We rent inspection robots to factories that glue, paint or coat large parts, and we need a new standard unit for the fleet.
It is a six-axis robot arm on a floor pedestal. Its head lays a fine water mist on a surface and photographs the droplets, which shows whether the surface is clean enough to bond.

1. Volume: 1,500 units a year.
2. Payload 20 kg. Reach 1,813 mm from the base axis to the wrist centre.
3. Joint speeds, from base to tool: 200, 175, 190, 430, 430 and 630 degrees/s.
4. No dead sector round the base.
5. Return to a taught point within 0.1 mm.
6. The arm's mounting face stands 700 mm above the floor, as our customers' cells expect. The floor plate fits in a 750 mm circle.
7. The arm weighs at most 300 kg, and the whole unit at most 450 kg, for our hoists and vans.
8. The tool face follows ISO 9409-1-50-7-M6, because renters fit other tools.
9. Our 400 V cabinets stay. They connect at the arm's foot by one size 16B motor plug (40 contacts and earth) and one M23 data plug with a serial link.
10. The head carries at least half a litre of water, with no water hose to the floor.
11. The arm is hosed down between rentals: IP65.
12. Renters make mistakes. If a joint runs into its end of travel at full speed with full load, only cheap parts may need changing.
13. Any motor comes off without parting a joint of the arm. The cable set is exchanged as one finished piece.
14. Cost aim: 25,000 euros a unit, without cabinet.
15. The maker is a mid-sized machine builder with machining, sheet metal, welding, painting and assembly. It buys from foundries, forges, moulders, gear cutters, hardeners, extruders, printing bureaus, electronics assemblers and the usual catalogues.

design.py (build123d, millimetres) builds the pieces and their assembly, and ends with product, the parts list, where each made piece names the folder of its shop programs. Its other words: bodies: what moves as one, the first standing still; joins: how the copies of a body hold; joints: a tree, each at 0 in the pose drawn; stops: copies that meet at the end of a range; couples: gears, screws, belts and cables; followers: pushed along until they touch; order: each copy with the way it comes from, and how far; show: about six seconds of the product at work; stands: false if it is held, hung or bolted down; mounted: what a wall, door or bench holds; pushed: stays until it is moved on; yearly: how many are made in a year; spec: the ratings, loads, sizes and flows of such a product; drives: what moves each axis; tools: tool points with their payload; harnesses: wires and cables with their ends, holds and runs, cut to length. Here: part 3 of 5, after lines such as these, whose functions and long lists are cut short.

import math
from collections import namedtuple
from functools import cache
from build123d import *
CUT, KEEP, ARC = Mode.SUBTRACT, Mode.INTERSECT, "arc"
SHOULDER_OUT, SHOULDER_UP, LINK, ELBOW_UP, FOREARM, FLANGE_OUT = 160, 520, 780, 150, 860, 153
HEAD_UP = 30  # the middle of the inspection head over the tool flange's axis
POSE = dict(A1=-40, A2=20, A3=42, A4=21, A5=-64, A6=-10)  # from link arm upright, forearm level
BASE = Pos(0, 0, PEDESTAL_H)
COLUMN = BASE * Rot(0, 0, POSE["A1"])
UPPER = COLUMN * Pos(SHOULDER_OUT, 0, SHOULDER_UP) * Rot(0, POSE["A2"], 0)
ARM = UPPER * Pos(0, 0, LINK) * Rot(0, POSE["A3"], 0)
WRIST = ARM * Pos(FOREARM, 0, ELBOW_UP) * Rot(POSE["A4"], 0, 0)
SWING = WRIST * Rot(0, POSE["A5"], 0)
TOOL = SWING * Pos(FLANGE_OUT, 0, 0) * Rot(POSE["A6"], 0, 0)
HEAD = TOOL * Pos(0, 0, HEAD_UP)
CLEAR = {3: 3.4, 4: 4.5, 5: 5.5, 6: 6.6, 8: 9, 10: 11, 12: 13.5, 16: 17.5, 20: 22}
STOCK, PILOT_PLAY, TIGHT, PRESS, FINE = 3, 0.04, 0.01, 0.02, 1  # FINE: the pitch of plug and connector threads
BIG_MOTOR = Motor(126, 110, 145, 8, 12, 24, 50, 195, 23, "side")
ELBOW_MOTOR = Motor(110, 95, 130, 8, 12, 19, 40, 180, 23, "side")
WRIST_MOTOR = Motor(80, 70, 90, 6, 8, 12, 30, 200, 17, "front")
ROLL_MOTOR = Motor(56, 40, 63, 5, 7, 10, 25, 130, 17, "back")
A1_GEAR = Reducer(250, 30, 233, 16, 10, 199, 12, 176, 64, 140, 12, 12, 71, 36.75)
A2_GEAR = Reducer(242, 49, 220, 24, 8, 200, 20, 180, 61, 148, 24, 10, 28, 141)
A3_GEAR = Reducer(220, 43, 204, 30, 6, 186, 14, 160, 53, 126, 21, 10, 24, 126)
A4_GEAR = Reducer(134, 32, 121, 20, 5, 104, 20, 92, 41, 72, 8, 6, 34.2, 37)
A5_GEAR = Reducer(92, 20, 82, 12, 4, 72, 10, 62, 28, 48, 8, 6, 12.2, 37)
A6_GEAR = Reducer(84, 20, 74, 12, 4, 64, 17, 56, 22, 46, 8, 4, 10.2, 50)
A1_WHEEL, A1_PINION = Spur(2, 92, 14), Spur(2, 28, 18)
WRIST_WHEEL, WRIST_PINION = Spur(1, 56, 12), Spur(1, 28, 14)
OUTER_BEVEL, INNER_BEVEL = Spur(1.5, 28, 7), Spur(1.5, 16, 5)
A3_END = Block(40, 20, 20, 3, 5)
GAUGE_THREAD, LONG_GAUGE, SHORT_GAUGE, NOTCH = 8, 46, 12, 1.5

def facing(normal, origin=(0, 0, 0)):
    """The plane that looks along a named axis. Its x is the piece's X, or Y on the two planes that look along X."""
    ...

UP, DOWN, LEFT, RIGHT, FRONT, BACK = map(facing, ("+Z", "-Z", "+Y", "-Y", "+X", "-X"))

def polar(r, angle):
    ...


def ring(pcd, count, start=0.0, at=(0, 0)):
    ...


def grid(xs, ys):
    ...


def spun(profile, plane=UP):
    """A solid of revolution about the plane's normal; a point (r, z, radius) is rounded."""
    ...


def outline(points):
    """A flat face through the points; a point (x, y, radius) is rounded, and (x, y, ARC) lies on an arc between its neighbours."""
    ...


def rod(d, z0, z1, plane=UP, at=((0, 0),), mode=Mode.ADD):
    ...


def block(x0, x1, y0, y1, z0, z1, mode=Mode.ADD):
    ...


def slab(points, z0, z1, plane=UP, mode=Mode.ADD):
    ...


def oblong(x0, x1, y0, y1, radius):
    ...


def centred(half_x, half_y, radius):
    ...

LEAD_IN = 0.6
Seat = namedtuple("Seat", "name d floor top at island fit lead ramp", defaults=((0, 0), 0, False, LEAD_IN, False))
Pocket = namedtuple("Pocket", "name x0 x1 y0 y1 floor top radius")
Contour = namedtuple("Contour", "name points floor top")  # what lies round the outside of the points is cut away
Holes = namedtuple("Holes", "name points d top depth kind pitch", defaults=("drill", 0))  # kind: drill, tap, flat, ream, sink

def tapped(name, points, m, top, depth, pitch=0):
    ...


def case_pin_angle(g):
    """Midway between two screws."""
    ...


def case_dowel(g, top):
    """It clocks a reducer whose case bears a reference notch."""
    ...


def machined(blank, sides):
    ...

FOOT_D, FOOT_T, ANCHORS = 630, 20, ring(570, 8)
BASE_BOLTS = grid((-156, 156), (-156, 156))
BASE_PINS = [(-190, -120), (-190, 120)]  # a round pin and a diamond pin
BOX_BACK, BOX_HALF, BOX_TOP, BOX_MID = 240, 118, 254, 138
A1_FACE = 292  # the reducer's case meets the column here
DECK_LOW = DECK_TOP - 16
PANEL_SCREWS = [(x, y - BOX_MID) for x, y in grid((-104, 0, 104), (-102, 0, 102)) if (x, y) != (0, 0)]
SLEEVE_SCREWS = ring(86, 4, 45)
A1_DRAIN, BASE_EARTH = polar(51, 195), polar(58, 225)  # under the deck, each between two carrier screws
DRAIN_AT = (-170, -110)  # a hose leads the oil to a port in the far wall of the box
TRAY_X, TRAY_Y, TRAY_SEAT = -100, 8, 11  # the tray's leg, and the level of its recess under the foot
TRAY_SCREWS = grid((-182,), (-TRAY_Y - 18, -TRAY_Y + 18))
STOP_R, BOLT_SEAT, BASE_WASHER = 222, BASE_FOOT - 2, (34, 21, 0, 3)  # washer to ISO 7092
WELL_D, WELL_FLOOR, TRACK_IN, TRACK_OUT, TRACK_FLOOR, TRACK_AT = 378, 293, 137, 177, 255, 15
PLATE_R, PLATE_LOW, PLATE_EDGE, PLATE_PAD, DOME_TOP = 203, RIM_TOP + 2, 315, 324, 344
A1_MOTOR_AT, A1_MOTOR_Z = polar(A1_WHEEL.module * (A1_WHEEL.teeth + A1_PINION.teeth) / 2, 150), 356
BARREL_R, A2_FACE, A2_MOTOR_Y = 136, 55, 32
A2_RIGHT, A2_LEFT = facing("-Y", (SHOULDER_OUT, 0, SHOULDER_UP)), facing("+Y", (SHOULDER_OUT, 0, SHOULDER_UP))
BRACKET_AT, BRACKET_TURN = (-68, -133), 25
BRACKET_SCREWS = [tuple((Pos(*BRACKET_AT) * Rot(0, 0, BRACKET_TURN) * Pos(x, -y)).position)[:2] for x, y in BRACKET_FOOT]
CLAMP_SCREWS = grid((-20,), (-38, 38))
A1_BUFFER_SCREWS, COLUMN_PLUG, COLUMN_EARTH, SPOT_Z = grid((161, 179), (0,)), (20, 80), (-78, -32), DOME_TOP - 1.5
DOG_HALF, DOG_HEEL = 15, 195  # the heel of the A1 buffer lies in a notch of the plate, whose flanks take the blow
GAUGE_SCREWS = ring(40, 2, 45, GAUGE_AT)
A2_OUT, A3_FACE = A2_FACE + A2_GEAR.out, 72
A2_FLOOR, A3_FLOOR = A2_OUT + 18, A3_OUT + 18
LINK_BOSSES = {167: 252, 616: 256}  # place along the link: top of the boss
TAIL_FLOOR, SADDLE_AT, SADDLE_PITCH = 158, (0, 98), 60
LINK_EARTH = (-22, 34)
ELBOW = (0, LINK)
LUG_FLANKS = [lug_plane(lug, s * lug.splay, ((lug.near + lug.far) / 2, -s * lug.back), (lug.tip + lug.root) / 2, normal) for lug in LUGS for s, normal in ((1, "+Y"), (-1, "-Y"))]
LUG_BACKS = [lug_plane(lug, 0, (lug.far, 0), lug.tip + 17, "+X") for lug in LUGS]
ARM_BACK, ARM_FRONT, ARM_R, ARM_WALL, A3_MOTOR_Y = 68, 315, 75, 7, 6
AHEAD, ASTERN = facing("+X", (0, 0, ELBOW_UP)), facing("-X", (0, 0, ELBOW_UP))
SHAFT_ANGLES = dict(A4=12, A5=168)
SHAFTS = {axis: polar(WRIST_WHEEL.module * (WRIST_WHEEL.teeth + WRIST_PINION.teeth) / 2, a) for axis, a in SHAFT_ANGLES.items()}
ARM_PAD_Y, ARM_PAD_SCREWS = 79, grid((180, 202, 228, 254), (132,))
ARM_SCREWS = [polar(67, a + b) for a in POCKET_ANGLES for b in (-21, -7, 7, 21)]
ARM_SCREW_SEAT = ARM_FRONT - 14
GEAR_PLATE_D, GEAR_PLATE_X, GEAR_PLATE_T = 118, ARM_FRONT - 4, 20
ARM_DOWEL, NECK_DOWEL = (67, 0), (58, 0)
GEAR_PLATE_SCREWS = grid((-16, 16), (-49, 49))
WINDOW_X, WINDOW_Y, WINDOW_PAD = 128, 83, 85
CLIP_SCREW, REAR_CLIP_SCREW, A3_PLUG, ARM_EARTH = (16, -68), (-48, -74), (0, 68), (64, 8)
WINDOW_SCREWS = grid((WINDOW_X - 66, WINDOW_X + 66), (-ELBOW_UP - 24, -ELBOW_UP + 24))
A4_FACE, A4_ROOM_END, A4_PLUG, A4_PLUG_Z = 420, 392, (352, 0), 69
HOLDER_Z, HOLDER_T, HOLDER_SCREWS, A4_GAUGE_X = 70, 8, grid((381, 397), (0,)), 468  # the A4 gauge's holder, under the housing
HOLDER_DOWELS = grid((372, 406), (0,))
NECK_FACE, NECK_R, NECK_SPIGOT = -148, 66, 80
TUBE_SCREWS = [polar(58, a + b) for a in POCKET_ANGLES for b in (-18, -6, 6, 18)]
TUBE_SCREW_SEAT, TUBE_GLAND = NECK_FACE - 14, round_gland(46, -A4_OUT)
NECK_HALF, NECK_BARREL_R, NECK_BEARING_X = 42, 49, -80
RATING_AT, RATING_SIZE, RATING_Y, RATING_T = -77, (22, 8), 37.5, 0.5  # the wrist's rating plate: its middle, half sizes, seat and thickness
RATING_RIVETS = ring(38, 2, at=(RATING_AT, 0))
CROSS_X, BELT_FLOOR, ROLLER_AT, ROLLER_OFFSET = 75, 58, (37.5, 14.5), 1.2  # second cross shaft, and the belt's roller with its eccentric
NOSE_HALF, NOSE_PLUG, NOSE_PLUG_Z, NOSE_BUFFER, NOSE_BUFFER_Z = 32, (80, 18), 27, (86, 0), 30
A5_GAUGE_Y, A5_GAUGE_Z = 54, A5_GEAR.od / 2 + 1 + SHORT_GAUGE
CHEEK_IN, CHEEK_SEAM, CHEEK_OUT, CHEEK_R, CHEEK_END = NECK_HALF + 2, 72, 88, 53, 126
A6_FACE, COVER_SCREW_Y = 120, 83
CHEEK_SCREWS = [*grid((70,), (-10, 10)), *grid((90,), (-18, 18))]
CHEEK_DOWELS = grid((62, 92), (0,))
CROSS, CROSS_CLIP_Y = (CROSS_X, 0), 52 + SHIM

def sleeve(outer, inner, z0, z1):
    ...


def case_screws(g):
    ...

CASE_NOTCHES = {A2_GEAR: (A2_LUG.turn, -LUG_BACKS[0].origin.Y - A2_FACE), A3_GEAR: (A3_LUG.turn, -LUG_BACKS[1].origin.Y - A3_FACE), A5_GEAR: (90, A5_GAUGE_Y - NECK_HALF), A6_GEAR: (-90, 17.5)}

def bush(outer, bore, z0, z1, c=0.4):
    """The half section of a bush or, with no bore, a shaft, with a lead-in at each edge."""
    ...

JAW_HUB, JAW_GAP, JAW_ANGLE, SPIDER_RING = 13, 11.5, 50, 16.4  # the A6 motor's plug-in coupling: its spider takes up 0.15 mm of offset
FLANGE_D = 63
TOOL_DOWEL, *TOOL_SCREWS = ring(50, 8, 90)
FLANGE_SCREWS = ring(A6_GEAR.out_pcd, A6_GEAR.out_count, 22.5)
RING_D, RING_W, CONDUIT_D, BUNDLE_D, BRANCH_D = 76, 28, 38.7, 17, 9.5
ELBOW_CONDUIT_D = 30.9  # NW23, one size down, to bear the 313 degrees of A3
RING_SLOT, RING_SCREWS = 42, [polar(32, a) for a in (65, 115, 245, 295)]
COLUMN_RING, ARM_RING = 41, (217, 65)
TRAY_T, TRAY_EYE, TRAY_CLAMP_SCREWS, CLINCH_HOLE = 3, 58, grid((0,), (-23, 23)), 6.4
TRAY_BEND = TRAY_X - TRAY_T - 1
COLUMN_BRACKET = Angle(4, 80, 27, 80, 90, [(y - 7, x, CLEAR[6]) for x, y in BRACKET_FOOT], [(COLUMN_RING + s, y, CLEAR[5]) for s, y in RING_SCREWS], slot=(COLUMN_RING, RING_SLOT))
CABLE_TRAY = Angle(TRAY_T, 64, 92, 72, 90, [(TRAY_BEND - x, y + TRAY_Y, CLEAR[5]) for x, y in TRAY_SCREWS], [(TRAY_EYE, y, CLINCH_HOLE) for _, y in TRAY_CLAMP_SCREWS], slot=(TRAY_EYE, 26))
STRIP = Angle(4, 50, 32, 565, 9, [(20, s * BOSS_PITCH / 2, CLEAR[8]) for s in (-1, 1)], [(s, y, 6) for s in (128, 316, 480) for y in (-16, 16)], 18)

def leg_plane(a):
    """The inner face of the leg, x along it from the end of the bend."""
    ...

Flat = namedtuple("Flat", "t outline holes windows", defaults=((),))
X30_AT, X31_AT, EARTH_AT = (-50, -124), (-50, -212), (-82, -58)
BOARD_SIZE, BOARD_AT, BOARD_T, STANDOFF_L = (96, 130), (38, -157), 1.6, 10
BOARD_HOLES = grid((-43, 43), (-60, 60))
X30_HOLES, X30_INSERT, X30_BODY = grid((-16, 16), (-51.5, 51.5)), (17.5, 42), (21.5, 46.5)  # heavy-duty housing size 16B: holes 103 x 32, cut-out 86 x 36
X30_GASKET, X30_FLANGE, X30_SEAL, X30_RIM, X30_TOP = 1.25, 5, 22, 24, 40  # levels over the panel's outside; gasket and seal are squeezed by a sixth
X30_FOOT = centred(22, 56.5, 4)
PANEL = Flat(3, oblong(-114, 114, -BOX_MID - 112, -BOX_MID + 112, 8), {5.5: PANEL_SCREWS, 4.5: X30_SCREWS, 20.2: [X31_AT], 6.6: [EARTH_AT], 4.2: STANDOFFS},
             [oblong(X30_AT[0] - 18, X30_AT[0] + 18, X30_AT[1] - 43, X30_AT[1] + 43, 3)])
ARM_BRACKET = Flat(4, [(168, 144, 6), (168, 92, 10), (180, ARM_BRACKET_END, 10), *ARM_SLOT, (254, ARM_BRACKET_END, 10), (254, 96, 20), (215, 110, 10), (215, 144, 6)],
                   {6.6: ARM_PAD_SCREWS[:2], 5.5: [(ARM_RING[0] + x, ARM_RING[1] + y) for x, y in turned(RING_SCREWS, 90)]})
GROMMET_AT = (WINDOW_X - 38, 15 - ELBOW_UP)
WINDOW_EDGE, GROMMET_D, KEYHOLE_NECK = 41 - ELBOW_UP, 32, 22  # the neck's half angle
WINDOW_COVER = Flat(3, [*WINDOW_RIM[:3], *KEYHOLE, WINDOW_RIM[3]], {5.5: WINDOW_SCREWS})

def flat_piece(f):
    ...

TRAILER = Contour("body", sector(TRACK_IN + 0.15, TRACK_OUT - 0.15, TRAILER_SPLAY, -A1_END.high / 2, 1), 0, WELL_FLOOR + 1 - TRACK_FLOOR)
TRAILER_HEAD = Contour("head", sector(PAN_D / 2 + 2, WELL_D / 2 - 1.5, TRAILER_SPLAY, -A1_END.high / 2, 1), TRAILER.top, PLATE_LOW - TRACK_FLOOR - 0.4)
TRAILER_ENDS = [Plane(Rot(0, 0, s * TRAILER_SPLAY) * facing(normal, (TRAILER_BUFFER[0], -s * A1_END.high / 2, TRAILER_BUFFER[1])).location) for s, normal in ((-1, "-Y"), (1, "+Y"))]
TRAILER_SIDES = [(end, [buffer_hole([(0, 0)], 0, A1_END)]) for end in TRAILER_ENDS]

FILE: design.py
A1_BUFFER = Contour("outline", [(152, -18, 1), (230, -18, 1), (230, 24, 28), (152, 24, 5)], PILOT_PLAY - DOG_HALF, DOG_HALF - PILOT_PLAY)
A1_BUFFER_SIDE = (DOWN, [Pocket("seat", 138, DOG_HEEL, -28, 28, 0, 18, 10.5), tapped("screws", A1_BUFFER_SCREWS, 10, 0, 15)])


def make_trailing_stop():
    with BuildPart() as part:
        slab(*TRAILER[1:])
        slab(*TRAILER_HEAD[1:])
    return machined(part.part, TRAILER_SIDES)


def make_a1_buffer():
    """It meets the buffered stops that an installer screws into the base's rim to narrow the range."""
    with BuildPart() as part:
        slab(*A1_BUFFER[1:], RIGHT)
    return machined(part.part, [A1_BUFFER_SIDE])


# ---- Bought fittings
SADDLE_EYE = Plane((0, 0, CONDUIT_D / 2 + 14), x_dir=(1, 0, 0), z_dir=(0, *polar(1, -12)))
# The ball is locked leaning forward and up, which opens the elbow loop at both ends of A3's travel; its collar grips the conduit
BALL_D, BALL_LEAN, BALL_TOWARD, BALL_COLLAR, BALL_MOUTH = 60, 30, -42, 42, 27
BALL_AXIS = Plane(Pos(0, 0, 15) * Rot(0, 0, BALL_TOWARD) * Rot(0, BALL_LEAN, 0))


def make_conduit_ring():
    with BuildPart() as part:
        add(spun([(CONDUIT_D / 2, 0), (RING_D / 2, 0), (RING_D / 2, RING_W - 6, 3), (33, RING_W - 6), (33, RING_W, 1), (29, RING_W, 1), (CONDUIT_D / 2, 8)]))
        rod(5, 0, 14, at=RING_SCREWS, mode=CUT)
    return part.part


def make_ball_holder():
    with BuildPart() as part:
        with Locations(BALL_AXIS):
            Sphere(BALL_D / 2)
        split(bisect_by=UP)
        add(spun([(0, 0), (RING_D / 2, 0), (RING_D / 2, RING_W - 8, 4), (0, RING_W - 8)]))
        rod(BALL_COLLAR, 0, BALL_MOUTH, BALL_AXIS)
        rod(ELBOW_CONDUIT_D, -BALL_D, BALL_D, BALL_AXIS, mode=CUT)
        rod(5, 0, 14, at=RING_SCREWS, mode=CUT)
    return part.part


def make_ball_band():
    return sleeve(BALL_COLLAR + 3, BALL_COLLAR - PRESS, BALL_MOUTH - 5, BALL_MOUTH)


def make_saddle():
    """It joins the two conduits: its stepped bore runs along y above its foot."""
    r = CONDUIT_D / 2 + 4
    with BuildPart() as part:
        slab(centred(SADDLE_PITCH / 2 + 8, 8, 6), 0, 8)
        block(-r + 0.5, r - 0.5, -6, 6, 0, SADDLE_EYE.origin.Z)
        rod(2 * r, -8, 8, SADDLE_EYE)
        rod(CONDUIT_D, -30, 1, SADDLE_EYE, mode=CUT)
        rod(ELBOW_CONDUIT_D, 0, 30, SADDLE_EYE, mode=CUT)
        rod(CLEAR[8], 0, 8, at=ring(SADDLE_PITCH, 2), mode=CUT)
    return part.part


def make_column_clamp():
    with BuildPart() as part:
        slab(oblong(-36, 36, -51, 51, 22), 0, 6)
        rod(BUNDLE_D + 16, 0, 22)
        rod(BUNDLE_D, 0, 22, mode=CUT)
        rod(CLEAR[5], 0, 6, at=CLAMP_SCREWS, mode=CUT)
    return part.part


@cache
def make_cable_clip():
    with BuildPart() as part:
        slab(oblong(-22, 7, -6, 6, 3), 0, 3)
        block(-21, -11, -6, 6, 0, 20)
        rod(BRANCH_D + 6, -21, -11, FRONT, [(0, 24)])
        rod(BRANCH_D, -21, -11, FRONT, [(0, 24)], CUT)
        rod(CLEAR[5], 0, 3, mode=CUT)
    return part.part


def make_tray_clamp():
    with BuildPart() as part:
        slab(oblong(-14, 14, -31, 31, 6), 0, 6)
        rod(BUNDLE_D + 10, 0, 16)
        rod(BUNDLE_D, 0, 16, mode=CUT)
        rod(CLEAR[5], 0, 6, at=TRAY_CLAMP_SCREWS, mode=CUT)
    return part.part


def make_clinch_nut():
    return spun([(2.5, -0.9), (CLINCH_HOLE / 2, -0.9), (CLINCH_HOLE / 2, 0), (4.35, 0), (4.35, 2), (2.5, 2)])


def make_grommet():
    t, r = WINDOW_COVER.t, GROMMET_D / 2
    with BuildPart() as part:
        add(spun([(3.4, -2), (r + 2.5, -2), (r + 2.5, 0), (r, 0), (r, t), (r + 2.5, t), (r + 2.5, t + 2), (3.4, t + 2)]))
        half = polar(r, KEYHOLE_NECK)[1]
        for grow, z0, z1 in ((0, 0, t), (2.5, t, t + 2)):
            block(-half - grow, half + grow, r / 2, WINDOW_EDGE - GROMMET_AT[1], z0, z1)
    return part.part


def make_rating_plate():
    return flat_piece(Flat(RATING_T, centred(*RATING_SIZE, 2), {2.2: [(x - RATING_AT, y) for x, y in RATING_RIVETS]}))


@cache
def make_drive_rivet():
    return spun([(0, -4), (0.7, -4), (1 + PRESS, -3.5), (1 + PRESS, 0), (1.8, 0), (1.8, 1.3, 1.2), (0, 1.3)])


def make_zero_gauge():
    with BuildPart() as part:
        slab(oblong(-28, 28, -12, 12, 6), 0, 7)
        rod(18, 0, 20)
        rod(GAUGE_THREAD - PRESS, WELL_FLOOR + 1 - PLATE_PAD, 0)  # the pin's guide, down to the notch in the base
        rod(8, 12, 20, mode=CUT)
        rod(CLEAR[6], 0, 7, at=ring(40, 2), mode=CUT)
    return part.part


def make_motor_socket():
    y = X30_INSERT[1]
    with BuildPart() as part:
        slab(X30_FOOT, X30_GASKET, X30_FLANGE)
        slab(centred(*X30_BODY, 6), X30_FLANGE, X30_SEAL)
        slab(centred(*X30_INSERT, 3), -PANEL.t - 12, X30_TOP)
        for s in (-1, 1):  # two sprung steel catches on the housing's collar, which the hood's buttons press back
            slab([(s * y, X30_TOP - 5), (s * (y + 0.8), X30_TOP - 5), (s * y, X30_TOP - 1)], -10, 10, FRONT)
        rod(CLEAR[4], 0, X30_FLANGE, at=X30_HOLES, mode=CUT)
    return part.part


def socket_rubber(plan, z0, z1):
    top = z1 + (z1 - z0) / 5
    with BuildPart() as part:
        slab(plan, z0, top)
        slab(centred(*X30_INSERT, 3), z0, top, mode=CUT)
        rod(CLEAR[4], z0, top, at=X30_HOLES, mode=CUT)
    return part.part


def hose_fitting(thread, length, flats):
    with BuildPart() as part:
        rod(thread, -length, 0)
        slab(ring(flats / math.cos(math.pi / 6), 6), 0, 6)
        rod(flats - 1, 6, 16)
    return part.part


def make_drain_fitting():
    with BuildPart() as part:
        add(hose_fitting(10, 8, 13))
        rod(6, -8, 16, mode=CUT)
    return part.part


def make_drain_port():
    """Its cap is on."""
    with BuildPart() as part:
        add(hose_fitting(14, 18, 17))
        rod(6, -18, 12, mode=CUT)
    return part.part


X30_OUTLET = Plane((0, 0, 52), x_dir=(1, 0, 0), z_dir=(0, *polar(1, 35)))


def make_motor_plug():
    with BuildPart() as part:
        add(spun([(0, -27), (20, -27), (22, -24), (56, -24, 12), (56, 24, 12), (22, 24), (20, 27), (0, 27)], facing("+X", (0, 0, 52))))
        slab(centred(22, 48, 6), X30_RIM, 52)
        block(-40, 40, -60, 60, -10, X30_RIM, CUT)
        add(spun([(0, 40), (19, 40), (17, 76), (20, 76), (20, 92, 4), (0, 92)], X30_OUTLET))
        block(-12, 12, -57, 57, X30_RIM + 3, X30_TOP + 2)  # release buttons
        slab(centred(*X30_INSERT, 3), 0, X30_TOP, mode=CUT)
        block(-11, 11, -X30_INSERT[1] - 1, X30_INSERT[1] + 1, X30_TOP - 5, X30_TOP, CUT)
    return part.part


DATA_PLUG_L, CAMERA_PLUG_L, SENSOR_PLUG_L = 82, 175, 76


@cache
def round_plug(d, length, shank, shank_l):
    """A round connector, plugged on its bulkhead socket."""
    r = d / 2
    return spun([(0, -shank_l), (shank / 2, -shank_l), (shank / 2, 0), (r, 0), (r, 4), (r - 2, 4), (r - 2, 0.25 * length), (r, 0.25 * length), (r, 0.5 * length), (r - 1.5, 0.52 * length),
                 (r - 1.5, 0.8 * length), (r - 0.5, 0.82 * length), (r - 0.5, length - 3), (r - 3, length), (0, length)])


def hex_nut(m, flats, height):
    with BuildPart() as part:
        slab(ring(flats / math.cos(math.pi / 6), 6), 0, height)
        rod(m, 0, height, mode=CUT)
    return part.part


def lock_nut(m, flats, height, overall):
    with BuildPart() as part:
        add(hex_nut(m, flats, height))
        add(spun([(m / 2, height), (0.47 * flats, height), (0.4 * flats, overall), (m / 2, overall)]))
    return part.part


@cache
def make_floor_anchor():
    with BuildPart() as part:
        rod(16, -FOOT_T, 26)
        rod(36, 0, 3)
        slab(ring(27.7, 6), 3, 17)
    return part.part


# ---- Inspection head: x out of the flange, y along the scan, z up
HEAD_BACK, HEAD_FRONT, HEAD_LOW, HEAD_TOP, HEAD_WALL, HEAD_PLATE = -2, 184, -165, 198, 2.5, 8
HEAD_DRAFT, COVER_PROUD, COVER_GAP, HOOD_WALL, HOOD_RIM = 2.4, 0.6, 0.8, 3, -328
HEAD_ROWS = [(HEAD_LOW, -110, 197, 42), (45, -105, 202, 30), (HEAD_TOP + 4, -88, 190, 18)]  # height, both ends, front corner radius
DECKS, DECK_FRONT, DECK_SIDE, DECK_FAR = (-112, 170), 172, -89, (198, 191.5)
PLATE_FACE = HEAD_BACK + HEAD_PLATE
TANK_AT, LENS_AT, PUMP_AT, HOOD_PLUG_AT, CAMERA_PLUG_AT, SENSOR_PLUGS = (136, 52), (104, 112), (90, -36), (108, 140), (56, 106), grid((58,), (56, 80))
HEAD_SOCKET_HOLES = grid((-41.5, 41.5), (-16, 16))  # heavy-duty housing size 10B: holes 83 x 32, cut-out 65 x 35
TANK_COLLAR = 21.5
# The finished head is screwed from behind onto an adapter, which stays on the tool flange
ADAPTER_D, ADAPTER_HUB, ADAPTER_BACK, ADAPTER_FRONT, ADAPTER_DOWEL = 122, 74, -8, 8, (54, 0)
ADAPTER_SCREWS = [polar(54, a + b) for a in (90, 270) for b in (-25, 0, 25)]
LINE_CLAMP_AT, LINE_CLAMP_TURN, LINE_CLAMP_H, LINE_CLAMP_SCREWS = (-18, -128), 22, 20, (18, -18, -64)
LINE_BORES = {0: 13, -32: 7, -52: 5, -44: 5}  # place: diameter
LINE_CLAMP_HOLES = [ring(2 * s, 1, LINE_CLAMP_TURN, LINE_CLAMP_AT)[0] for s in LINE_CLAMP_SCREWS]
DECK_SCREWS = (-60, 50, 160)
SIDE_SCREWS_X = (44, 128)
SHELL_SIDE_SCREWS = grid(SIDE_SCREWS_X, (DECKS[1] + 4,))
SHELL_FAR_SCREWS = [grid(SIDE_SCREWS_X, (-z - 4,)) for z in DECKS]
POST_Y, POST_Z, LOWER_TOP, UPPER_TOP = DECK_SIDE + 4, -82, *(z + HEAD_PLATE for z in DECKS)
POST_SCREWS = grid((140, 150), (POST_Y,))
SHELL_FRONT_SCREWS = [(-48, DECKS[1] + 4), (-4, DECKS[1] + 4), (POST_Y, POST_Z), (66, DECKS[0] + 4)]
LENS_SCREWS, PUMP_SCREWS, HOOD_PLUG_SCREWS = ring(66, 2, 90, LENS_AT), ring(70, 2, 0, PUMP_AT), [(HOOD_PLUG_AT[0] + x, HOOD_PLUG_AT[1] + y) for x, y in HEAD_SOCKET_HOLES]
HOOD_SCREWS, LIGHT_SCREWS = grid((42, 162), (42, 174)), ring(100, 2, 0, LENS_AT)
NOZZLE_AT, NOZZLE_Y, NOZZLE_D, AIR_AT, BULKHEAD_AT = (91, -254), 118, 20, (72, -206), (47, -84)
NOZZLE_SCREWS, INSERT_L = ring(40, 2, at=(NOZZLE_AT[0], -88)), 6
HOSE_OUT, HOSE_IN, FLOOR_DRAIN, AIR_HOLE = (44, -152), (28, 12), (170, -48), (24, -56)
HEAD_FLOOR = Flat(4, [(HEAD_BACK, -113, 4), (186, -112, 44), (186, 199, 20), (HEAD_BACK, 200, 4)],
                  {4.5: grid((2,), DECK_SCREWS) + LIGHT_SCREWS + NOZZLE_SCREWS, 60: [LENS_AT], 8.4: [BULKHEAD_AT], 10: [AIR_HOLE, (LENS_AT[0] - 30, LENS_AT[1] - 30)]})
HEAD_FLOOR_SIDES = [(UP, [tapped("hood screws", HOOD_SCREWS, 4, HEAD_FLOOR.t, 6), tapped("drain for spilt water", [FLOOR_DRAIN], 6, HEAD_FLOOR.t, 6.5)])]
HEAD_UNDER = HEAD_LOW - HEAD_FLOOR.t
HEAD_BACK_PLATE = Flat(HEAD_PLATE, [(-106, HEAD_LOW), (193, HEAD_LOW), (198, 45), (188, 194, 10), (-86, 194, 10), (-101, 45)], {4.5: grid(DECK_SCREWS, [z + 4 for z in DECKS])})
ADAPTER_HOLES = [(x, y + HEAD_UP) for x, y in (*ADAPTER_SCREWS, ADAPTER_DOWEL)]
HEAD_BACK_SIDES = [(DOWN, [Seat("adapter seat", ADAPTER_HUB, -HEAD_PLATE - 0.5, 0, (0, HEAD_UP), fit=True)]),
                   (DOWN, [tapped("adapter screws", ADAPTER_HOLES[:-1], 5, 0, 10), Holes("dowel hole", ADAPTER_HOLES[-1:], 6, 0, 9, "ream"), tapped("clamp screws", LINE_CLAMP_HOLES, 5, 0, 10)]),
                   (RIGHT, [tapped("floor screws", grid(DECK_SCREWS, (4,)), 4, -HEAD_LOW, 11)])]
ADAPTER = [*bush(ADAPTER_D, 0, ADAPTER_BACK, HEAD_BACK)[:4], ((ADAPTER_HUB - PILOT_PLAY) / 2, HEAD_BACK), *bush(ADAPTER_HUB - PILOT_PLAY, 0, ADAPTER_BACK, ADAPTER_FRONT, LEAD_IN)[2:]]
# To ISO 9409-1-50-7-M6. The dowel's hole is blind, so that the seventh screw goes in only one way round
ADAPTER_SIDES = [(DOWN, [Seat("flange seat", FLANGE_D, 0, -ADAPTER_BACK, fit=True), Holes("flange screws", [(x, -y) for x, y in TOOL_SCREWS], CLEAR[6], 0, 9),
                         Holes("flange dowel", [(TOOL_DOWEL[0], -TOOL_DOWEL[1])], 6, 0, 4.5, "ream"), Holes("head screws", ADAPTER_SCREWS, CLEAR[5], -ADAPTER_BACK, 7),
                         Holes("head dowel", [ADAPTER_DOWEL], 6, -ADAPTER_BACK, 7, "ream")])]
FAR_SEAT = 2  # the shell's wall under the far screws


def far_edge(far, x):
    """The decks' far edges follow the shell's draft."""
    return far - (x - SIDE_SCREWS_X[0]) * HEAD_DRAFT / 200


DECK_PLANS = [[(PLATE_FACE, DECK_SIDE), (DECK_FRONT, DECK_SIDE, 22), (DECK_FRONT, far_edge(far, DECK_FRONT), 14), (PLATE_FACE, far_edge(far, PLATE_FACE))] for far in DECK_FAR]
DECK_FAR_SIDES = [(LEFT, [tapped("shell screws", grid(SIDE_SCREWS_X, (-4,)), 4, far + 0.5, 12.5)]) for far in DECK_FAR]
LOWER_DECK = Flat(HEAD_PLATE, DECK_PLANS[0], {51: [LENS_AT], 4.5: POST_SCREWS}, [oblong(22, 44, -66, 166, 8), oblong(58, 92, 4, 74, 8)])
UPPER_DECK = Flat(HEAD_PLATE, DECK_PLANS[1], {}, [oblong(22, 156, -64, 18, 8), *(oblong(x - a, x + a, y - b, y + b, r) for (x, y), a, b, r in (
    (HOOD_PLUG_AT, 32.5, 17.5, 4), (TANK_AT, TANK_COLLAR + 0.2, TANK_COLLAR + 0.2, 8)))])
DECK_BACK = (BACK, [tapped("back plate screws", grid(DECK_SCREWS, (-4,)), 4, -PLATE_FACE, 11)])
LOWER_DECK_SIDES = [(UP, [tapped("lens and pump", LENS_SCREWS + PUMP_SCREWS, 4, HEAD_PLATE, 10)]), DECK_BACK, DECK_FAR_SIDES[0],
                    (FRONT, [tapped("cover screws", [(y, 4) for y, _ in SHELL_FRONT_SCREWS[3:]], 4, DECK_FRONT, 11)])]
UPPER_DECK_SIDES = [(UP, [tapped("socket screws", HOOD_PLUG_SCREWS, 4, HEAD_PLATE, 10), tapped("sockets", [CAMERA_PLUG_AT, *SENSOR_PLUGS], 12, HEAD_PLATE, 12, FINE)]),
                    DECK_BACK, DECK_FAR_SIDES[1], (FRONT, [tapped("cover screws", [(y, 4) for y, _ in SHELL_FRONT_SCREWS[:2]], 4, DECK_FRONT, 11)]),
                    (RIGHT, [tapped("shell screws", [(x, 4) for x, _ in SHELL_SIDE_SCREWS], 4, -DECK_SIDE, 11)])]
COVER_POST = Flat(HEAD_PLATE, [(134, LOWER_TOP), (DECK_FRONT, LOWER_TOP), (DECK_FRONT, POST_Z + 6, 2), (134, POST_Z + 6, 6)], {})
COVER_POST_SIDES = [(FRONT, [tapped("cover screw", [(POST_Z, 4)], 4, DECK_FRONT, 11)]), (RIGHT, [tapped("deck screws", [(x, 4) for x, _ in POST_SCREWS], 4, -LOWER_TOP, 11)])]


def make_cover_post():
    return machined(flat_piece(COVER_POST), COVER_POST_SIDES)


def make_head_adapter():
    return machined(spun(ADAPTER), ADAPTER_SIDES)


def make_line_clamp():
    with BuildPart() as part:
        slab(oblong(min(LINE_CLAMP_SCREWS) - 8, max(LINE_CLAMP_SCREWS) + 8, -8, 8, 4), 0, LINE_CLAMP_H)
        for x, d in LINE_BORES.items():
            rod(d, -8, 8, RIGHT, [(x, LINE_CLAMP_H / 2)], CUT)
        rod(CLEAR[5], 0, LINE_CLAMP_H, at=grid(LINE_CLAMP_SCREWS, (0,)), mode=CUT)
        rod(9.5, LINE_CLAMP_H - 7, LINE_CLAMP_H, at=grid(LINE_CLAMP_SCREWS, (0,)), mode=CUT)
    return part.part


def make_head_back_plate():
    return machined(flat_piece(HEAD_BACK_PLATE), HEAD_BACK_SIDES)


def make_lower_deck():
    return machined(flat_piece(LOWER_DECK), LOWER_DECK_SIDES)


def make_upper_deck():
    return machined(flat_piece(UPPER_DECK), UPPER_DECK_SIDES)


def make_head_floor():
    return machined(flat_piece(HEAD_FLOOR), HEAD_FLOOR_SIDES)


@cache
def head_body(inset):
    """The casing's outside, or with an inset its inside. It widens toward its open back, as draft."""
    front = HEAD_FRONT - inset
    with BuildPart() as part:
        loft([Pos(0, 0, z) * outline([(-20, y0 + inset - HEAD_DRAFT), (front, y0 + inset, r - inset), (front, y1 - inset, 18 - inset), (-20, y1 - inset + HEAD_DRAFT)]) for z, y0, y1, r in HEAD_ROWS])
        split(bisect_by=Plane((0, 0, HEAD_TOP - inset), z_dir=(HEAD_DRAFT, 0, 200)), keep=Keep.BOTTOM)
        fillet(part.faces().sort_by(Axis.Z)[-1].edges().sort_by(Axis.X)[1:], 10 - inset)
    return part.part


@cache
def head_room():
    with BuildPart() as part:
        add(head_body(HEAD_WALL))
        add([spun([(0, DECK_FRONT), (7.2, DECK_FRONT), (7.8, 200), (0, 200)], facing("+X", (0, y, z))) for y, z in SHELL_FRONT_SCREWS], mode=CUT)
        block(SIDE_SCREWS_X[0] - 8, 200, DECK_SIDE, -120, DECKS[1], DECKS[1] + 10, CUT)
        for z, far in zip(DECKS, DECK_FAR):
            loft([FRONT.offset(x) * outline([(far_edge(far, x), z - d), (220, z - d), (220, z + HEAD_PLATE + d), (far_edge(far, x), z + HEAD_PLATE + d)])
                  for x, d in ((SIDE_SCREWS_X[0] - 8, 1.5), (200, 3.5))], mode=CUT)
    return part.part


def screw_wells(plane, seat, points, wall=HEAD_WALL):
    return [plane * Pos(x, y) * spun([(0, seat), (CLEAR[4] / 2, seat), (CLEAR[4] / 2, seat + wall), (4.6, seat + wall), (5.6, seat + 70), (0, seat + 70)]) for x, y in points]


def head_openings():
    """For the front screws, the side screws, the tank's neck and the sockets."""
    with BuildPart() as sockets:
        slab([(-10, 44), (72, 44, 6), (72, 114), (160, 114, 6), (160, 168, 6), (-10, 168)], 190, 250)
    return screw_wells(FRONT, DECK_FRONT, SHELL_FRONT_SCREWS), screw_wells(RIGHT, -DECK_SIDE, SHELL_SIDE_SCREWS), Solid.make_cylinder(30, 60, Plane((*TANK_AT, 190))), sockets.part


def far_wells():
    return [well for far, points in zip(DECK_FAR, SHELL_FAR_SCREWS) for well in screw_wells(LEFT, far - 1.5, points, FAR_SEAT + 1.5)]


def hose_holes():
    return Solid.make_cylinder(2.6, 60, facing("-Y", (HOSE_OUT[0], -100, HOSE_OUT[1]))), Solid.make_cylinder(4.2, 60, Plane((*HOSE_IN, 190)))


def tank_corner(gap):
    with BuildPart() as part:
        slab([(100 + gap, 260), (100 + gap, 190), (56 + gap, -60), (56 + gap, gap - 147), (260, gap - 150), (260, 260)], gap - 92, 170, RIGHT)
    return part.part


@cache
def head_skin():
    """A raised panel wraps the far side and its front corner."""
    with BuildPart() as part:
        add(head_body(-COVER_PROUD))
        slab([(-30, -142), (200, -138), (200, 182), (-30, 186)], -260, -166, RIGHT, KEEP)
        add(head_body(0))
    return part.part


def make_head_shell():
    _, side, _, sockets = head_openings()
    with BuildPart() as part:
        add(head_skin())
        add([head_room(), tank_corner(0), side[0], sockets, *hose_holes(), *far_wells()], mode=CUT)
        block(-50, HEAD_BACK, -150, 250, -200, 250, CUT)
    return part.part


def make_tank_cover():
    front, side, neck, _ = head_openings()
    with BuildPart() as part:
        add(head_body(-COVER_PROUD))
        add([head_room(), *front, side[1], neck], mode=CUT)
        add(tank_corner(COVER_GAP), mode=KEEP)
    return part.part


def hood_body(wall):
    with BuildPart() as part:
        loft([Pos(0, 0, z) * outline(oblong(26 - grow + wall, 178 + grow - wall, 26 - 0.7 * grow + wall, 190 + 0.7 * grow - wall, 8 - wall))
              for z, grow in ((HEAD_UNDER - wall, 0), (-300, 16), (HOOD_RIM + 15, 16.5), (HOOD_RIM + 12, 18), (HOOD_RIM, 18.5))], ruled=True)
        if not wall:
            loft([Pos(0, 0, z) * outline([(102 - half, y), (102 + half, y), (102 + half, 20), (102 - half, 20)]) for z, half, y in ((-282, 0.5, 16.6), (HOOD_RIM + 13, 6, 12.6), (HOOD_RIM, 7, 12.2))], ruled=True)
    return part.part


def top_holes(opening, screws):
    return [Solid.make_cone(d / 2 + 0.05, d / 2, HOOD_WALL, Plane((*at, HEAD_UNDER - HOOD_WALL))) for d, at in (opening, *((CLEAR[4], at) for at in screws))]


def hood_holes():
    return top_holes((130, LENS_AT), HOOD_SCREWS)


def make_light_hood():
    with BuildPart() as part:
        add(hood_body(0))
        add([hood_body(HOOD_WALL), *hood_holes()], mode=CUT)
    return part.part


NOSE_R, NOSE_BACK, NOSE_SHOULDER, NOSE_ROUND, SHIELD_WALL = 38, -78, -183, 8, 2
# Sections of the mist shield: its inner and its outer edge as (y, z), half width, corner radius
SHIELD_ROWS = [((-96, -285), (-90, -230), 28, 26), ((-89, -297), (-58, -263), 33, 22), ((-84, -311), (-24, -295), 40, 22), ((-82, -326), (10, -326), 48, 18)]
CLAMP_SCREW_L = 20
CLAMP_SIDE = Plane((NOZZLE_AT[0], 10 - NOZZLE_Y, NOZZLE_AT[1]), x_dir=(0, 1, 0), z_dir=(polar(1, 25)[0], 0, polar(1, 25)[1]))
SIDE_INSERTS, SIDE_INSERT_L = [CLAMP_SIDE.offset(24), facing("-Y", (AIR_AT[0], -NOZZLE_Y, AIR_AT[1]))], 8  # for the clamp screw and the air elbow
ELBOW_OUT, ELBOW_STUB, BEND_STEM, BEND_STUB, BULKHEAD_DROP, BULKHEAD_STUB, COAX_AT = 12, 30, 20, 22, 24, 30, (-4, 12)


def holder_block(wall):
    """Round under the nozzle, shouldered above it."""
    (x, z), r = NOZZLE_AT, NOSE_R - wall
    with BuildPart() as part:
        slab([(x - r, z), (x, z - r, ARC), (x + r, z), (x + r, NOSE_SHOULDER - wall, 10 - wall), (x - r, NOSE_SHOULDER - wall, 10 - wall)], wall - NOSE_BACK, NOZZLE_Y - wall, RIGHT)
        fillet(part.edges().filter_by(Axis.Y, reverse=True), NOSE_ROUND - wall)
    return part.part


def mist_shield(wall):
    """A horn, open below, that keeps the mist on the work."""
    with BuildPart() as part:
        sections = []
        for a, b, half, radius in SHIELD_ROWS:
            a, b = Vector(NOZZLE_AT[0], *a), Vector(NOZZLE_AT[0], *b)
            sections.append(Plane((a + b) / 2, x_dir=(1, 0, 0), z_dir=Vector(1, 0, 0).cross(b - a)) * outline(centred(half - wall, (b - a).length / 2 - wall, radius - wall)))
        loft(sections)
    return part.part


def make_nozzle_holder():
    """The carrier air passes through its hollow to the nozzle's tip."""
    x = NOZZLE_AT[0]
    with BuildPart() as room:
        add([holder_block(SHIELD_WALL), mist_shield(SHIELD_WALL)])
        rod(NOZZLE_D + 8, NOZZLE_Y - 20, NOZZLE_Y, RIGHT, [NOZZLE_AT], CUT)
        rod(13, -SIDE_INSERT_L - 2, 0, SIDE_INSERTS[1], mode=CUT)
        slab(oblong(-12, 8, -8, 8, 3), 0, 2 * NOSE_R, CLAMP_SIDE, CUT)
    with BuildPart() as part:
        add([holder_block(0), mist_shield(0)])
        loft([Pos(0, 0, level) * outline(oblong(x - half, x + half, -104, back, 5)) for level, half, back in ((HEAD_UNDER, 33, -64), (-186, 33, -63), (-210, 30, -81))])
        add(room.part, mode=CUT)
        rod(NOZZLE_D + 0.2, NOZZLE_Y - 20, NOZZLE_Y, RIGHT, [NOZZLE_AT], CUT)
        rod(12, 0, NOSE_R, SIDE_INSERTS[0], mode=CUT)
        for seat in SIDE_INSERTS:
            rod(7, -2 * SIDE_INSERT_L, 0, seat, mode=CUT)
        rod(5, HEAD_UNDER - INSERT_L - 3, HEAD_UNDER, at=NOZZLE_SCREWS, mode=CUT)
    return part.part


@cache
def heat_set_insert(m, length):
    return sleeve(m + 1, m, -length, 0)


def make_nozzle():
    r = NOZZLE_D / 2
    with BuildPart() as part:
        add(spun([(0, -43), (3, -43), (r, -22), (r, 0), (31, 0), (31, 14, 1.5), (4, 14), (4, 50), (5.5, 50), (5.5, 66, 1), (0, 66)]))
        rod(4, 0, 9.5, facing("-Y", (0, 0, -40)))  # the tip faces the work
        slab(ring(13, 6), 38, 46)  # union of the water inlet
        rod(6, 14, 46, at=[COAX_AT])
        slab(ring(9.2, 6, at=COAX_AT), 26, 36)
    return part.part


def make_nozzle_bulkhead():
    with BuildPart() as part:
        add(spun([(0, -8), (4, -8), (4, 0), (6.5, 0), (6.5, 6), (5, 6), (5, BULKHEAD_DROP + 6, 2), (0, BULKHEAD_DROP + 6)]))
        add(spun([(0, 0), (4, 0), (4, 16), (2.5, BULKHEAD_STUB), (0, BULKHEAD_STUB)], facing("+Y", (0, 0, BULKHEAD_DROP))))
    return part.part


def push_in_elbow(corner, stub, shank, bore):
    """Its shank points down, its socket with the release collar along -x."""
    side = facing("-X", (0, 0, corner))
    with BuildPart() as part:
        add(spun([(0, -shank), (3, -shank), (3, 0), (6.5, 0), (6.5, corner + 7, 5), (0, corner + 7)]))
        add(spun([(0, 0), (6, 0), (6, stub - 4), (4, stub - 4), (4, stub - 2), (6.5, stub - 2), (6.5, stub), (0, stub)], side))
        rod(2.5, -shank, corner + 2, mode=CUT)
        rod(2, 0, stub, side, mode=CUT)
        rod(bore, stub - 12, stub, side, mode=CUT)
    return part.part


def make_hose_gland():
    with BuildPart() as part:
        add(spun([(0, -6), (4, -6), (4, 10), (5, 10), (5, 18, 1), (0, 18)]))
        slab(ring(11.5, 6), 0, 6)
        rod(4, -6, 18, mode=CUT)
    return part.part


def make_water_tank():
    high = DECKS[1] - DECKS[0] - HEAD_PLATE
    with BuildPart() as part:
        add(spun([(0, 0), (28, 0, 4), (28, high, 0.5), (21, high), (21, high + 48), (0, high + 48)]))
        slab(oblong(-TANK_COLLAR, TANK_COLLAR, -TANK_COLLAR, TANK_COLLAR, 8), high, high + HEAD_PLATE)
        add(spun([(0, 2), (26, 2), (26, high - 2), (19, high - 2), (19, high + 48), (0, high + 48)]), mode=CUT)
    return part.part


def make_tank_cap():
    with BuildPart() as part:
        add(spun([(21, 0), (27, 0), (27, 18), (29, 18), (29, 36, 2), (13, 36), (13, 60, 2), (0, 60), (0, 20), (21, 20)]))
        rod(3, 19, 36, at=ring(59, 30), mode=CUT)
        mouth = LOWER_TOP + 6 - HEAD_TOP
        rod(4, mouth, 20)  # dip tube
        rod(2.5, mouth, 48, mode=CUT)
        rod(2, 0, 14, facing("-X", (0, 0, 46)), mode=CUT)
        rod(2, 20, 36, at=[(16, 0)], mode=CUT)  # vent
    return part.part


def make_lens():
    with BuildPart() as part:
        slab(oblong(-20, 20, -39, 39, 12), 0, 5)
        rod(38, 0, 5, mode=CUT)
        add(spun([(21, -56), (25, -56), (25, 60), (16, 90), (16, 140), (12.7, 140), (12.7, 144), (10, 144), (12, 90)]))
        rod(CLEAR[4], 0, 5, at=ring(66, 2, 90), mode=CUT)
    return part.part


def make_camera():
    with BuildPart() as part:
        slab(oblong(-24, 24, -24, 24, 4), 0, 56)
        rod(25.4, 0, 6, mode=CUT)  # C mount
    return part.part


def make_dome_light():
    with BuildPart() as part:
        add(spun([(22, 0), (58, 0), (58, -60), (68, -100), (68, -140), (64, -140), (64, -100), (54, -60), (40, -14), (22, -8)]))
        rod(4, -9, 0, at=ring(100, 2), mode=CUT)
    return part.part


def make_dosing_pump():
    with BuildPart() as part:
        slab(oblong(-41, 41, -24, 24, 5), 0, 5)
        slab(oblong(-28, 28, -24, 24, 5), 0, 84)
        rod(CLEAR[4], 0, 5, at=ring(70, 2), mode=CUT)
    return part.part


def make_head_socket():
    with BuildPart() as part:
        slab(oblong(-47, 47, -21, 21, 4), 0, 5)
        slab(oblong(-36, 36, -21, 21, 4), 0, 52)
        slab(oblong(-30, 30, -16, 16, 3), 0, 62)
        slab([(23, 40), (23, 62), (25, 62), (25, 40)], -37.7, 37.7, FRONT)  # locking lever: its grip, two cheeks and their pivots
        for x in (-37.7, 36.2):
            slab([(-9, 16, 8), (12, 16, 6), (25, 36), (25, 62), (8, 62, 3), (6, 40, 3), (-9, 36, 6)], x, x + 1.5, FRONT)
        rod(8, -40, 40, FRONT, [(0, 26)])
        rod(CLEAR[4], 0, 5, at=HEAD_SOCKET_HOLES, mode=CUT)
    return part.part


def make_head_plug():
    with BuildPart() as part:
        slab([(-35, 24), (35, 24), (29, 70, 4), (-29, 70, 4)], -19.5, 19.5, RIGHT)
        slab(oblong(-36, 36, -21, 21, 4), 0, 24)
        slab(oblong(-30, 30, 2 * TIGHT - 16, 16 - 2 * TIGHT, 3), 0, 10, mode=CUT)
        rod(20, 60, 70, mode=CUT)
    return part.part


def make_head_gland():
    with BuildPart() as part:
        add(spun([(0, -8), (10, -8), (10, 0), (13, 0), (13, 30, 6), (0, 30)]))
        slab(ring(33, 6), 0, 20)
    return part.part


# ---- Places
def onto(link, plane, level, at=(0, 0), turn=0.0):
    """Stands a piece on a side of a link, its z along that side's normal."""
    return link * plane.location * Pos(*at, level) * Rot(0, 0, turn)


def into(link, plane, level, at=(0, 0), turn=0.0):
    return onto(link, plane, level, at, turn) * Rot(180, 0, 0)


A1_UNIT, A2_UNIT, A3_UNIT = into(COLUMN, UP, A1_FACE), onto(COLUMN, A2_RIGHT, A2_FACE), onto(ARM, RIGHT, A3_FACE)
A4_UNIT, A5_UNIT, A6_UNIT = onto(ARM, AHEAD, A4_FACE), onto(WRIST, LEFT, NECK_HALF), onto(SWING, FRONT, A6_FACE)
UNITS = dict(A1=(A1_GEAR, A1_UNIT), A2=(A2_GEAR, A2_UNIT), A3=(A3_GEAR, A3_UNIT), A4=(A4_GEAR, A4_UNIT), A5=(A5_GEAR, A5_UNIT), A6=(A6_GEAR, A6_UNIT))

# The A4 and A5 motors close a dry room and sit on flange sealant
MOTORS = dict(A1=into(COLUMN, UP, A1_MOTOR_Z, A1_MOTOR_AT, 90), A2=into(COLUMN, A2_LEFT, A2_MOTOR_Y, turn=180), A3=into(ARM, LEFT, A3_MOTOR_Y, turn=90),
              **{axis: into(ARM, ASTERN, ARM_BACK, (y, -z), 90) for axis, (y, z) in SHAFTS.items()}, A6=onto(ARM, AHEAD, GEAR_PLATE_X))
# Each shaft is turned so that its teeth stand in mesh
A1_SPINDLE = onto(COLUMN, UP, A1_MOTOR_Z, A1_MOTOR_AT, 150 + 180 / A1_PINION.teeth)
SPINDLES = [onto(ARM, AHEAD, 0, SHAFTS[axis], a * (1 + WRIST_WHEEL.teeth / WRIST_PINION.teeth) + 180 / WRIST_PINION.teeth) for axis, a in SHAFT_ANGLES.items()]
CENTRE = onto(ARM, AHEAD, FOREARM)
HALF_TOOTH = 180 / INNER_BEVEL.teeth
CROSS_1, CROSS_2 = onto(WRIST, RIGHT, 0, turn=HALF_TOOTH - POSE["A4"]), onto(SWING, RIGHT, 0, CROSS)
A5_SPINDLE, A6_SPINDLE = onto(WRIST, LEFT, 0, turn=180 / OUTER_BEVEL.teeth - POSE["A4"]), onto(SWING, FRONT, 0, turn=HALF_TOOTH)
A4_HOUSING, ROLLER = ARM * Pos(0, 0, ELBOW_UP), onto(SWING, RIGHT, BELT_FLOOR, ROLLER_AT)
REARWARD = Rot(180, 0, 0)
PANEL_PLACE = onto(BASE, BACK, BOX_BACK)
BOARD_PLACE = into(BASE, BACK, BOX_BACK + PANEL.t - STANDOFF_L, BOARD_AT)
X30, X31, EARTH_STUD = (onto(PANEL_PLACE, UP, PANEL.t, at) for at in (X30_AT, X31_AT, EARTH_AT))
AIR_ELBOW, BULKHEAD = onto(HEAD, RIGHT, NOZZLE_Y, AIR_AT), into(HEAD, UP, HEAD_UNDER, BULKHEAD_AT)
AIR_BEND = onto(AIR_ELBOW, BACK, ELBOW_STUB, (0, -ELBOW_OUT), -90)
HOSE_GLAND = onto(HEAD, Plane((0, 0, HEAD_TOP), x_dir=(200, 0, -HEAD_DRAFT), z_dir=(HEAD_DRAFT, 0, 200)), 0, HOSE_IN)
DRAIN_FITTING, DRAIN_PORT = onto(BASE, DOWN, -DECK_LOW, A1_DRAIN), onto(BASE, LEFT, BOX_HALF, DRAIN_AT)
TRAY = BASE * Pos(TRAY_BEND, TRAY_Y, TRAY_SEAT - TRAY_T)
TRAY_CLAMP = onto(TRAY, leg_plane(CABLE_TRAY), 0, (TRAY_EYE, 0))
BRACKET = onto(COLUMN, UP, PLATE_PAD, BRACKET_AT, BRACKET_TURN + 90) * Pos(-7, 0, 0)
RINGS = [onto(BRACKET, leg_plane(COLUMN_BRACKET), 0, (COLUMN_RING, 0)), onto(ARM, RIGHT, ARM_PAD_Y + ARM_BRACKET.t, ARM_RING, 90)]
BALL = RINGS[1] * BALL_AXIS.location
SADDLE = onto(UPPER, RIGHT, TAIL_FLOOR, SADDLE_AT)
TRAILER_PLACE = onto(BASE, UP, TRACK_FLOOR, turn=TRACK_AT)
END_BUFFERS = dict(A1=[TRAILER_PLACE * p.location for p in TRAILER_ENDS], A2=[UPPER * p.location for p in LUG_FLANKS[:2]], A3=[UPPER * p.location for p in LUG_FLANKS[2:]])
WRIST_BUFFERS = [onto(SWING, side, NOSE_BUFFER_Z, NOSE_BUFFER) for side in (UP, DOWN)]
HOLDER_PLACE, LINK_GAUGES = onto(A4_HOUSING, DOWN, HOLDER_Z), [UPPER * p.location for p in LUG_BACKS]
WRIST_GAUGES = [onto(HOLDER_PLACE, UP, HOLDER_T, (A4_GAUGE_X, 0)), onto(SWING, DOWN, A5_GAUGE_Z, (0, -A5_GAUGE_Y))]
STRIP_PLACE = onto(UPPER, RIGHT, LINK_BOSSES[616], (0, 616 - STRIP.foot_holes[0][0]), -90)
CLIP, REAR_CLIP = onto(ARM, LEFT, A3_MOTOR_Y, CLIP_SCREW), onto(ARM, LEFT, A3_MOTOR_Y + STOCK, REAR_CLIP_SCREW, 18)
HEAD_SOCKET, LINE_CLAMP = onto(HEAD, UP, UPPER_TOP, HOOD_PLUG_AT), onto(HEAD, BACK, -HEAD_BACK, LINE_CLAMP_AT, LINE_CLAMP_TURN)
HUB_PLACES = {"A1 pinion": [A1_SPINDLE * Pos(0, 0, -49)], "A2 reducer input": [A2_UNIT * Rot(0, 0, 180)], "A3 reducer input": [A3_UNIT * Rot(0, 0, -90)],
              "Drive coupling": [s * Pos(0, 0, 5 - ARM_BACK) for s in SPINDLES], "A6 coupling": [onto(MOTORS["A6"], UP, 5), into(MOTORS["A6"], UP, 5 + 2 * JAW_HUB + JAW_GAP)],
              "A5 bevel pinion": [CENTRE * REARWARD], "A5 bevel wheel": [A5_SPINDLE], "A6 bevel": [CENTRE * REARWARD, CROSS_1, CROSS_2, A6_SPINDLE * Pos(0, 0, CROSS_X)]}
# Each casting that the motor wires pass has an earth screw of its own; the wire leaves along x
EARTHS = {"base": onto(BASE, DOWN, -DECK_LOW, BASE_EARTH, 225), "column": onto(COLUMN, UP, SPOT_Z, COLUMN_EARTH, -60), "link": onto(UPPER, RIGHT, A2_FLOOR - 6, LINK_EARTH, -10), "arm": onto(ARM, LEFT, A3_MOTOR_Y, ARM_EARTH, -75)}
# Dowels by diameter: the copy that each is pressed into, and its place on the joint face
DOWELS = {12: [("Pedestal top-1", onto(BASE, UP, 0, BASE_PINS[0]))],
          6: [("Arm housing-1", onto(ARM, AHEAD, ARM_FRONT, ARM_DOWEL)), ("Wrist neck-1", onto(WRIST, BACK, -NECK_FACE, NECK_DOWEL)),
              ("Swing housing-1", onto(SWING, LEFT, CHEEK_IN, CHEEK_DOWELS[0])), ("Head adapter-1", onto(TOOL, FRONT, HEAD_BACK, ADAPTER_DOWEL))],
          4: [("A4 housing-1", onto(HOLDER_PLACE, UP, 0, HOLDER_DOWELS[1]))]}
CASE_PINS = {axis: onto(unit, UP, 0, *case_dowel(g, 0).points, case_pin_angle(g)) for axis, (g, unit) in UNITS.items() if g in CASE_NOTCHES}
# Diamond pins clock what a pilot or a dowel centres. Each is pressed in with its relief toward that centre, so the distance between the two is free
DIAMOND_PINS = {12: [("Pedestal top-1", onto(BASE, UP, 0, BASE_PINS[1], 90))],
                6: [("Rotating column-1", CASE_PINS["A2"]), ("Arm housing-1", CASE_PINS["A3"]), ("Swing housing-1", onto(SWING, LEFT, CHEEK_IN, CHEEK_DOWELS[1]))],
                4: [("A4 housing-1", onto(HOLDER_PLACE, UP, 0, HOLDER_DOWELS[0]))],
                3: [("Wrist neck-1", CASE_PINS["A5"]), ("Swing housing-1", CASE_PINS["A6"])]}

# Sets of cap screws: thread, length, the body that they belong to, the face under their heads, their places on it.
# Those of links, drives and stops are grade 12.9. All are set in thread locker; under heads in the wrist's grease rooms it seals too.
Screws = namedtuple("Screws", "m length body face points")


def motor_screws(m, length, body, axis):
    return Screws(m.screw, length, body, into(MOTORS[axis], UP, -m.flange), ring(m.pcd, 4, 45))


SCREWS = {
    **{f"{axis} case screw": Screws(g.screw, length, body, unit * Pos(0, 0, g.flange), case_screws(g))
       for (axis, (g, unit)), length, body in zip(UNITS.items(), (45, 65, 55, 45, 30, 30), ("column", "column", "arm", "arm", "forearm", "swing"))},
    "Base bolt": Screws(20, 45, "base", onto(BASE, UP, BOLT_SEAT + BASE_WASHER[-1]), BASE_BOLTS),
    "A1 carrier screw": Screws(12, 40, "base", into(BASE, UP, DECK_LOW), ring(A1_GEAR.out_pcd, A1_GEAR.out_count)),
    "Sleeve screw": Screws(5, 14, "base", into(BASE, UP, DECK_LOW - 6), SLEEVE_SCREWS),
    "Panel screw": Screws(5, 12, "base", onto(PANEL_PLACE, UP, PANEL.t), PANEL_SCREWS),
    "Tray screw": Screws(5, 12, "base", into(BASE, UP, TRAY_SEAT - TRAY_T), TRAY_SCREWS),
    "Tray clamp screw": Screws(5, 12, "base", onto(TRAY_CLAMP, UP, 6), TRAY_CLAMP_SCREWS),
    "Socket screw": Screws(4, 16, "base", onto(X30, UP, X30_FLANGE), X30_HOLES),
    "Board screw": Screws(3, 8, "base", onto(BOARD_PLACE, UP, BOARD_T), BOARD_HOLES),
    "A1 motor screw": motor_screws(BIG_MOTOR, 25, "column", "A1"),
    "A2 motor screw": motor_screws(BIG_MOTOR, 25, "column", "A2"),
    "Column bracket screw": Screws(6, 14, "column", onto(COLUMN, UP, PLATE_PAD + COLUMN_BRACKET.t), BRACKET_SCREWS),
    "Column ring screw": Screws(5, 16, "column", into(RINGS[0], UP, -COLUMN_BRACKET.t), RING_SCREWS),
    "Column clamp screw": Screws(5, 14, "column", onto(COLUMN, UP, DOME_TOP + 14), CLAMP_SCREWS),
    "Gauge screw": Screws(6, 16, "column", onto(COLUMN, UP, PLATE_PAD + 7), GAUGE_SCREWS),
    "A1 buffer screw": Screws(10, 20, "column", into(COLUMN, UP, PLATE_LOW + 10), A1_BUFFER_SCREWS),
    "A2 carrier screw": Screws(10, 35, "link", onto(UPPER, RIGHT, A2_FLOOR), ring(A2_GEAR.out_pcd, A2_GEAR.out_count)),
    "A3 carrier screw": Screws(10, 35, "link", onto(UPPER, RIGHT, A3_FLOOR, ELBOW), ring(A3_GEAR.out_pcd, A3_GEAR.out_count)),
    "Saddle screw": Screws(8, 16, "link", onto(SADDLE, UP, 8), ring(SADDLE_PITCH, 2)),
    "Strip screw": Screws(8, 16, "link", onto(STRIP_PLACE, UP, STRIP.t), [(-s, y) for s, y, _ in STRIP.foot_holes]),
    **{f"{which} buffer screw": Screws(A3_END.screw, 10, "link", onto(place, UP, A3_END.back), [(0, 0)]) for which, place in zip(("Front", "Rear"), END_BUFFERS["A3"])},
    "A3 motor screw": motor_screws(ELBOW_MOTOR, 25, "arm", "A3"),
    "A4 motor screw": motor_screws(WRIST_MOTOR, 20, "arm", "A4"),
    "A5 motor screw": motor_screws(WRIST_MOTOR, 20, "arm", "A5"),
    "A6 motor screw": motor_screws(ROLL_MOTOR, 16, "arm", "A6"),
    "Gear plate screw": Screws(5, 30, "arm", onto(ARM, AHEAD, GEAR_PLATE_X + GEAR_PLATE_T), GEAR_PLATE_SCREWS),
    "Wrist screw": Screws(6, 25, "arm", into(ARM, AHEAD, ARM_SCREW_SEAT), ARM_SCREWS),
    "Arm bracket screw": Screws(6, 16, "arm", onto(ARM, RIGHT, ARM_PAD_Y + ARM_BRACKET.t), ARM_PAD_SCREWS[:2]),
    "Arm ring screw": Screws(5, 16, "arm", into(RINGS[1], UP, -ARM_BRACKET.t), RING_SCREWS),
    "Window screw": Screws(5, 12, "arm", onto(ARM, LEFT, WINDOW_Y + WINDOW_COVER.t), WINDOW_SCREWS),
    "Clip screw": Screws(5, 12, "arm", onto(CLIP, UP, 3), [(0, 0)]),
    "Rear clip screw": Screws(5, 12, "arm", onto(REAR_CLIP, UP, 3), [(0, 0)]),
    "Holder screw": Screws(4, 14, "arm", onto(HOLDER_PLACE, UP, HOLDER_T), HOLDER_SCREWS),
    "A4 carrier screw": Screws(6, 75, "forearm", into(WRIST, FRONT, A4_FACE - A4_GEAR.spigot_l - FOREARM), ring(A4_GEAR.out_pcd, A4_GEAR.out_count)),
    "Neck screw": Screws(6, 25, "forearm", into(WRIST, FRONT, TUBE_SCREW_SEAT), TUBE_SCREWS),
    "A5 carrier screw": Screws(6, 20, "swing", onto(SWING, LEFT, CHEEK_OUT - 10), ring(A5_GEAR.out_pcd, A5_GEAR.out_count)),
    "Cheek screw": Screws(6, 45, "swing", onto(SWING, LEFT, CHEEK_OUT - 10), CHEEK_SCREWS),
    "Roller screw": Screws(4, 16, "swing", onto(ROLLER, UP, 8), [(ROLLER_OFFSET, 0)]),
    "A6 carrier screw": Screws(4, 14, "head", onto(TOOL, FRONT, -5), FLANGE_SCREWS),
    "Tool screw": Screws(6, 16, "head", onto(TOOL, FRONT, ADAPTER_FRONT), TOOL_SCREWS),
    "Adapter screw": Screws(5, 14, "head", onto(TOOL, BACK, -ADAPTER_BACK), ADAPTER_SCREWS),
    "Line clamp screw": Screws(5, 20, "head", onto(LINE_CLAMP, UP, LINE_CLAMP_H - 7), grid(LINE_CLAMP_SCREWS, (0,))),
    "Deck screw": Screws(4, 16, "head", onto(HEAD, BACK, -HEAD_BACK), grid(DECK_SCREWS, [-z - 4 for z in DECKS])),
    "Post screw": Screws(4, 16, "head", into(HEAD, UP, DECKS[0]), [(x, -y) for x, y in POST_SCREWS]),
    "Floor screw": Screws(4, 12, "head", into(HEAD, UP, HEAD_UNDER), [(2, -y) for y in DECK_SCREWS]),
    "Floor drain screw": Screws(6, 8, "head", into(HEAD, UP, HEAD_UNDER, FLOOR_DRAIN), [(0, 0)]),
    "Hood screw": Screws(4, 8, "head", into(HEAD, UP, HEAD_UNDER - HOOD_WALL), [(x, -y) for x, y in HOOD_SCREWS]),
    "Nozzle holder screw": Screws(4, 10, "head", onto(HEAD, UP, HEAD_LOW), NOZZLE_SCREWS),
    "Nozzle screw": Screws(6, CLAMP_SCREW_L, "head", onto(HEAD, CLAMP_SIDE, (NOZZLE_D - TIGHT) / 2 + CLAMP_SCREW_L), [(0, 0)]),
    "Light screw": Screws(4, 10, "head", onto(HEAD, UP, HEAD_LOW), LIGHT_SCREWS),
    "Lens screw": Screws(4, 12, "head", onto(HEAD, UP, LOWER_TOP + 5), LENS_SCREWS + PUMP_SCREWS),
    "Head socket screw": Screws(4, 12, "head", onto(HEAD, UP, UPPER_TOP + 5), HOOD_PLUG_SCREWS),
    "Shell side screw": Screws(4, 12, "head", onto(HEAD, RIGHT, HEAD_WALL - DECK_SIDE), SHELL_SIDE_SCREWS),
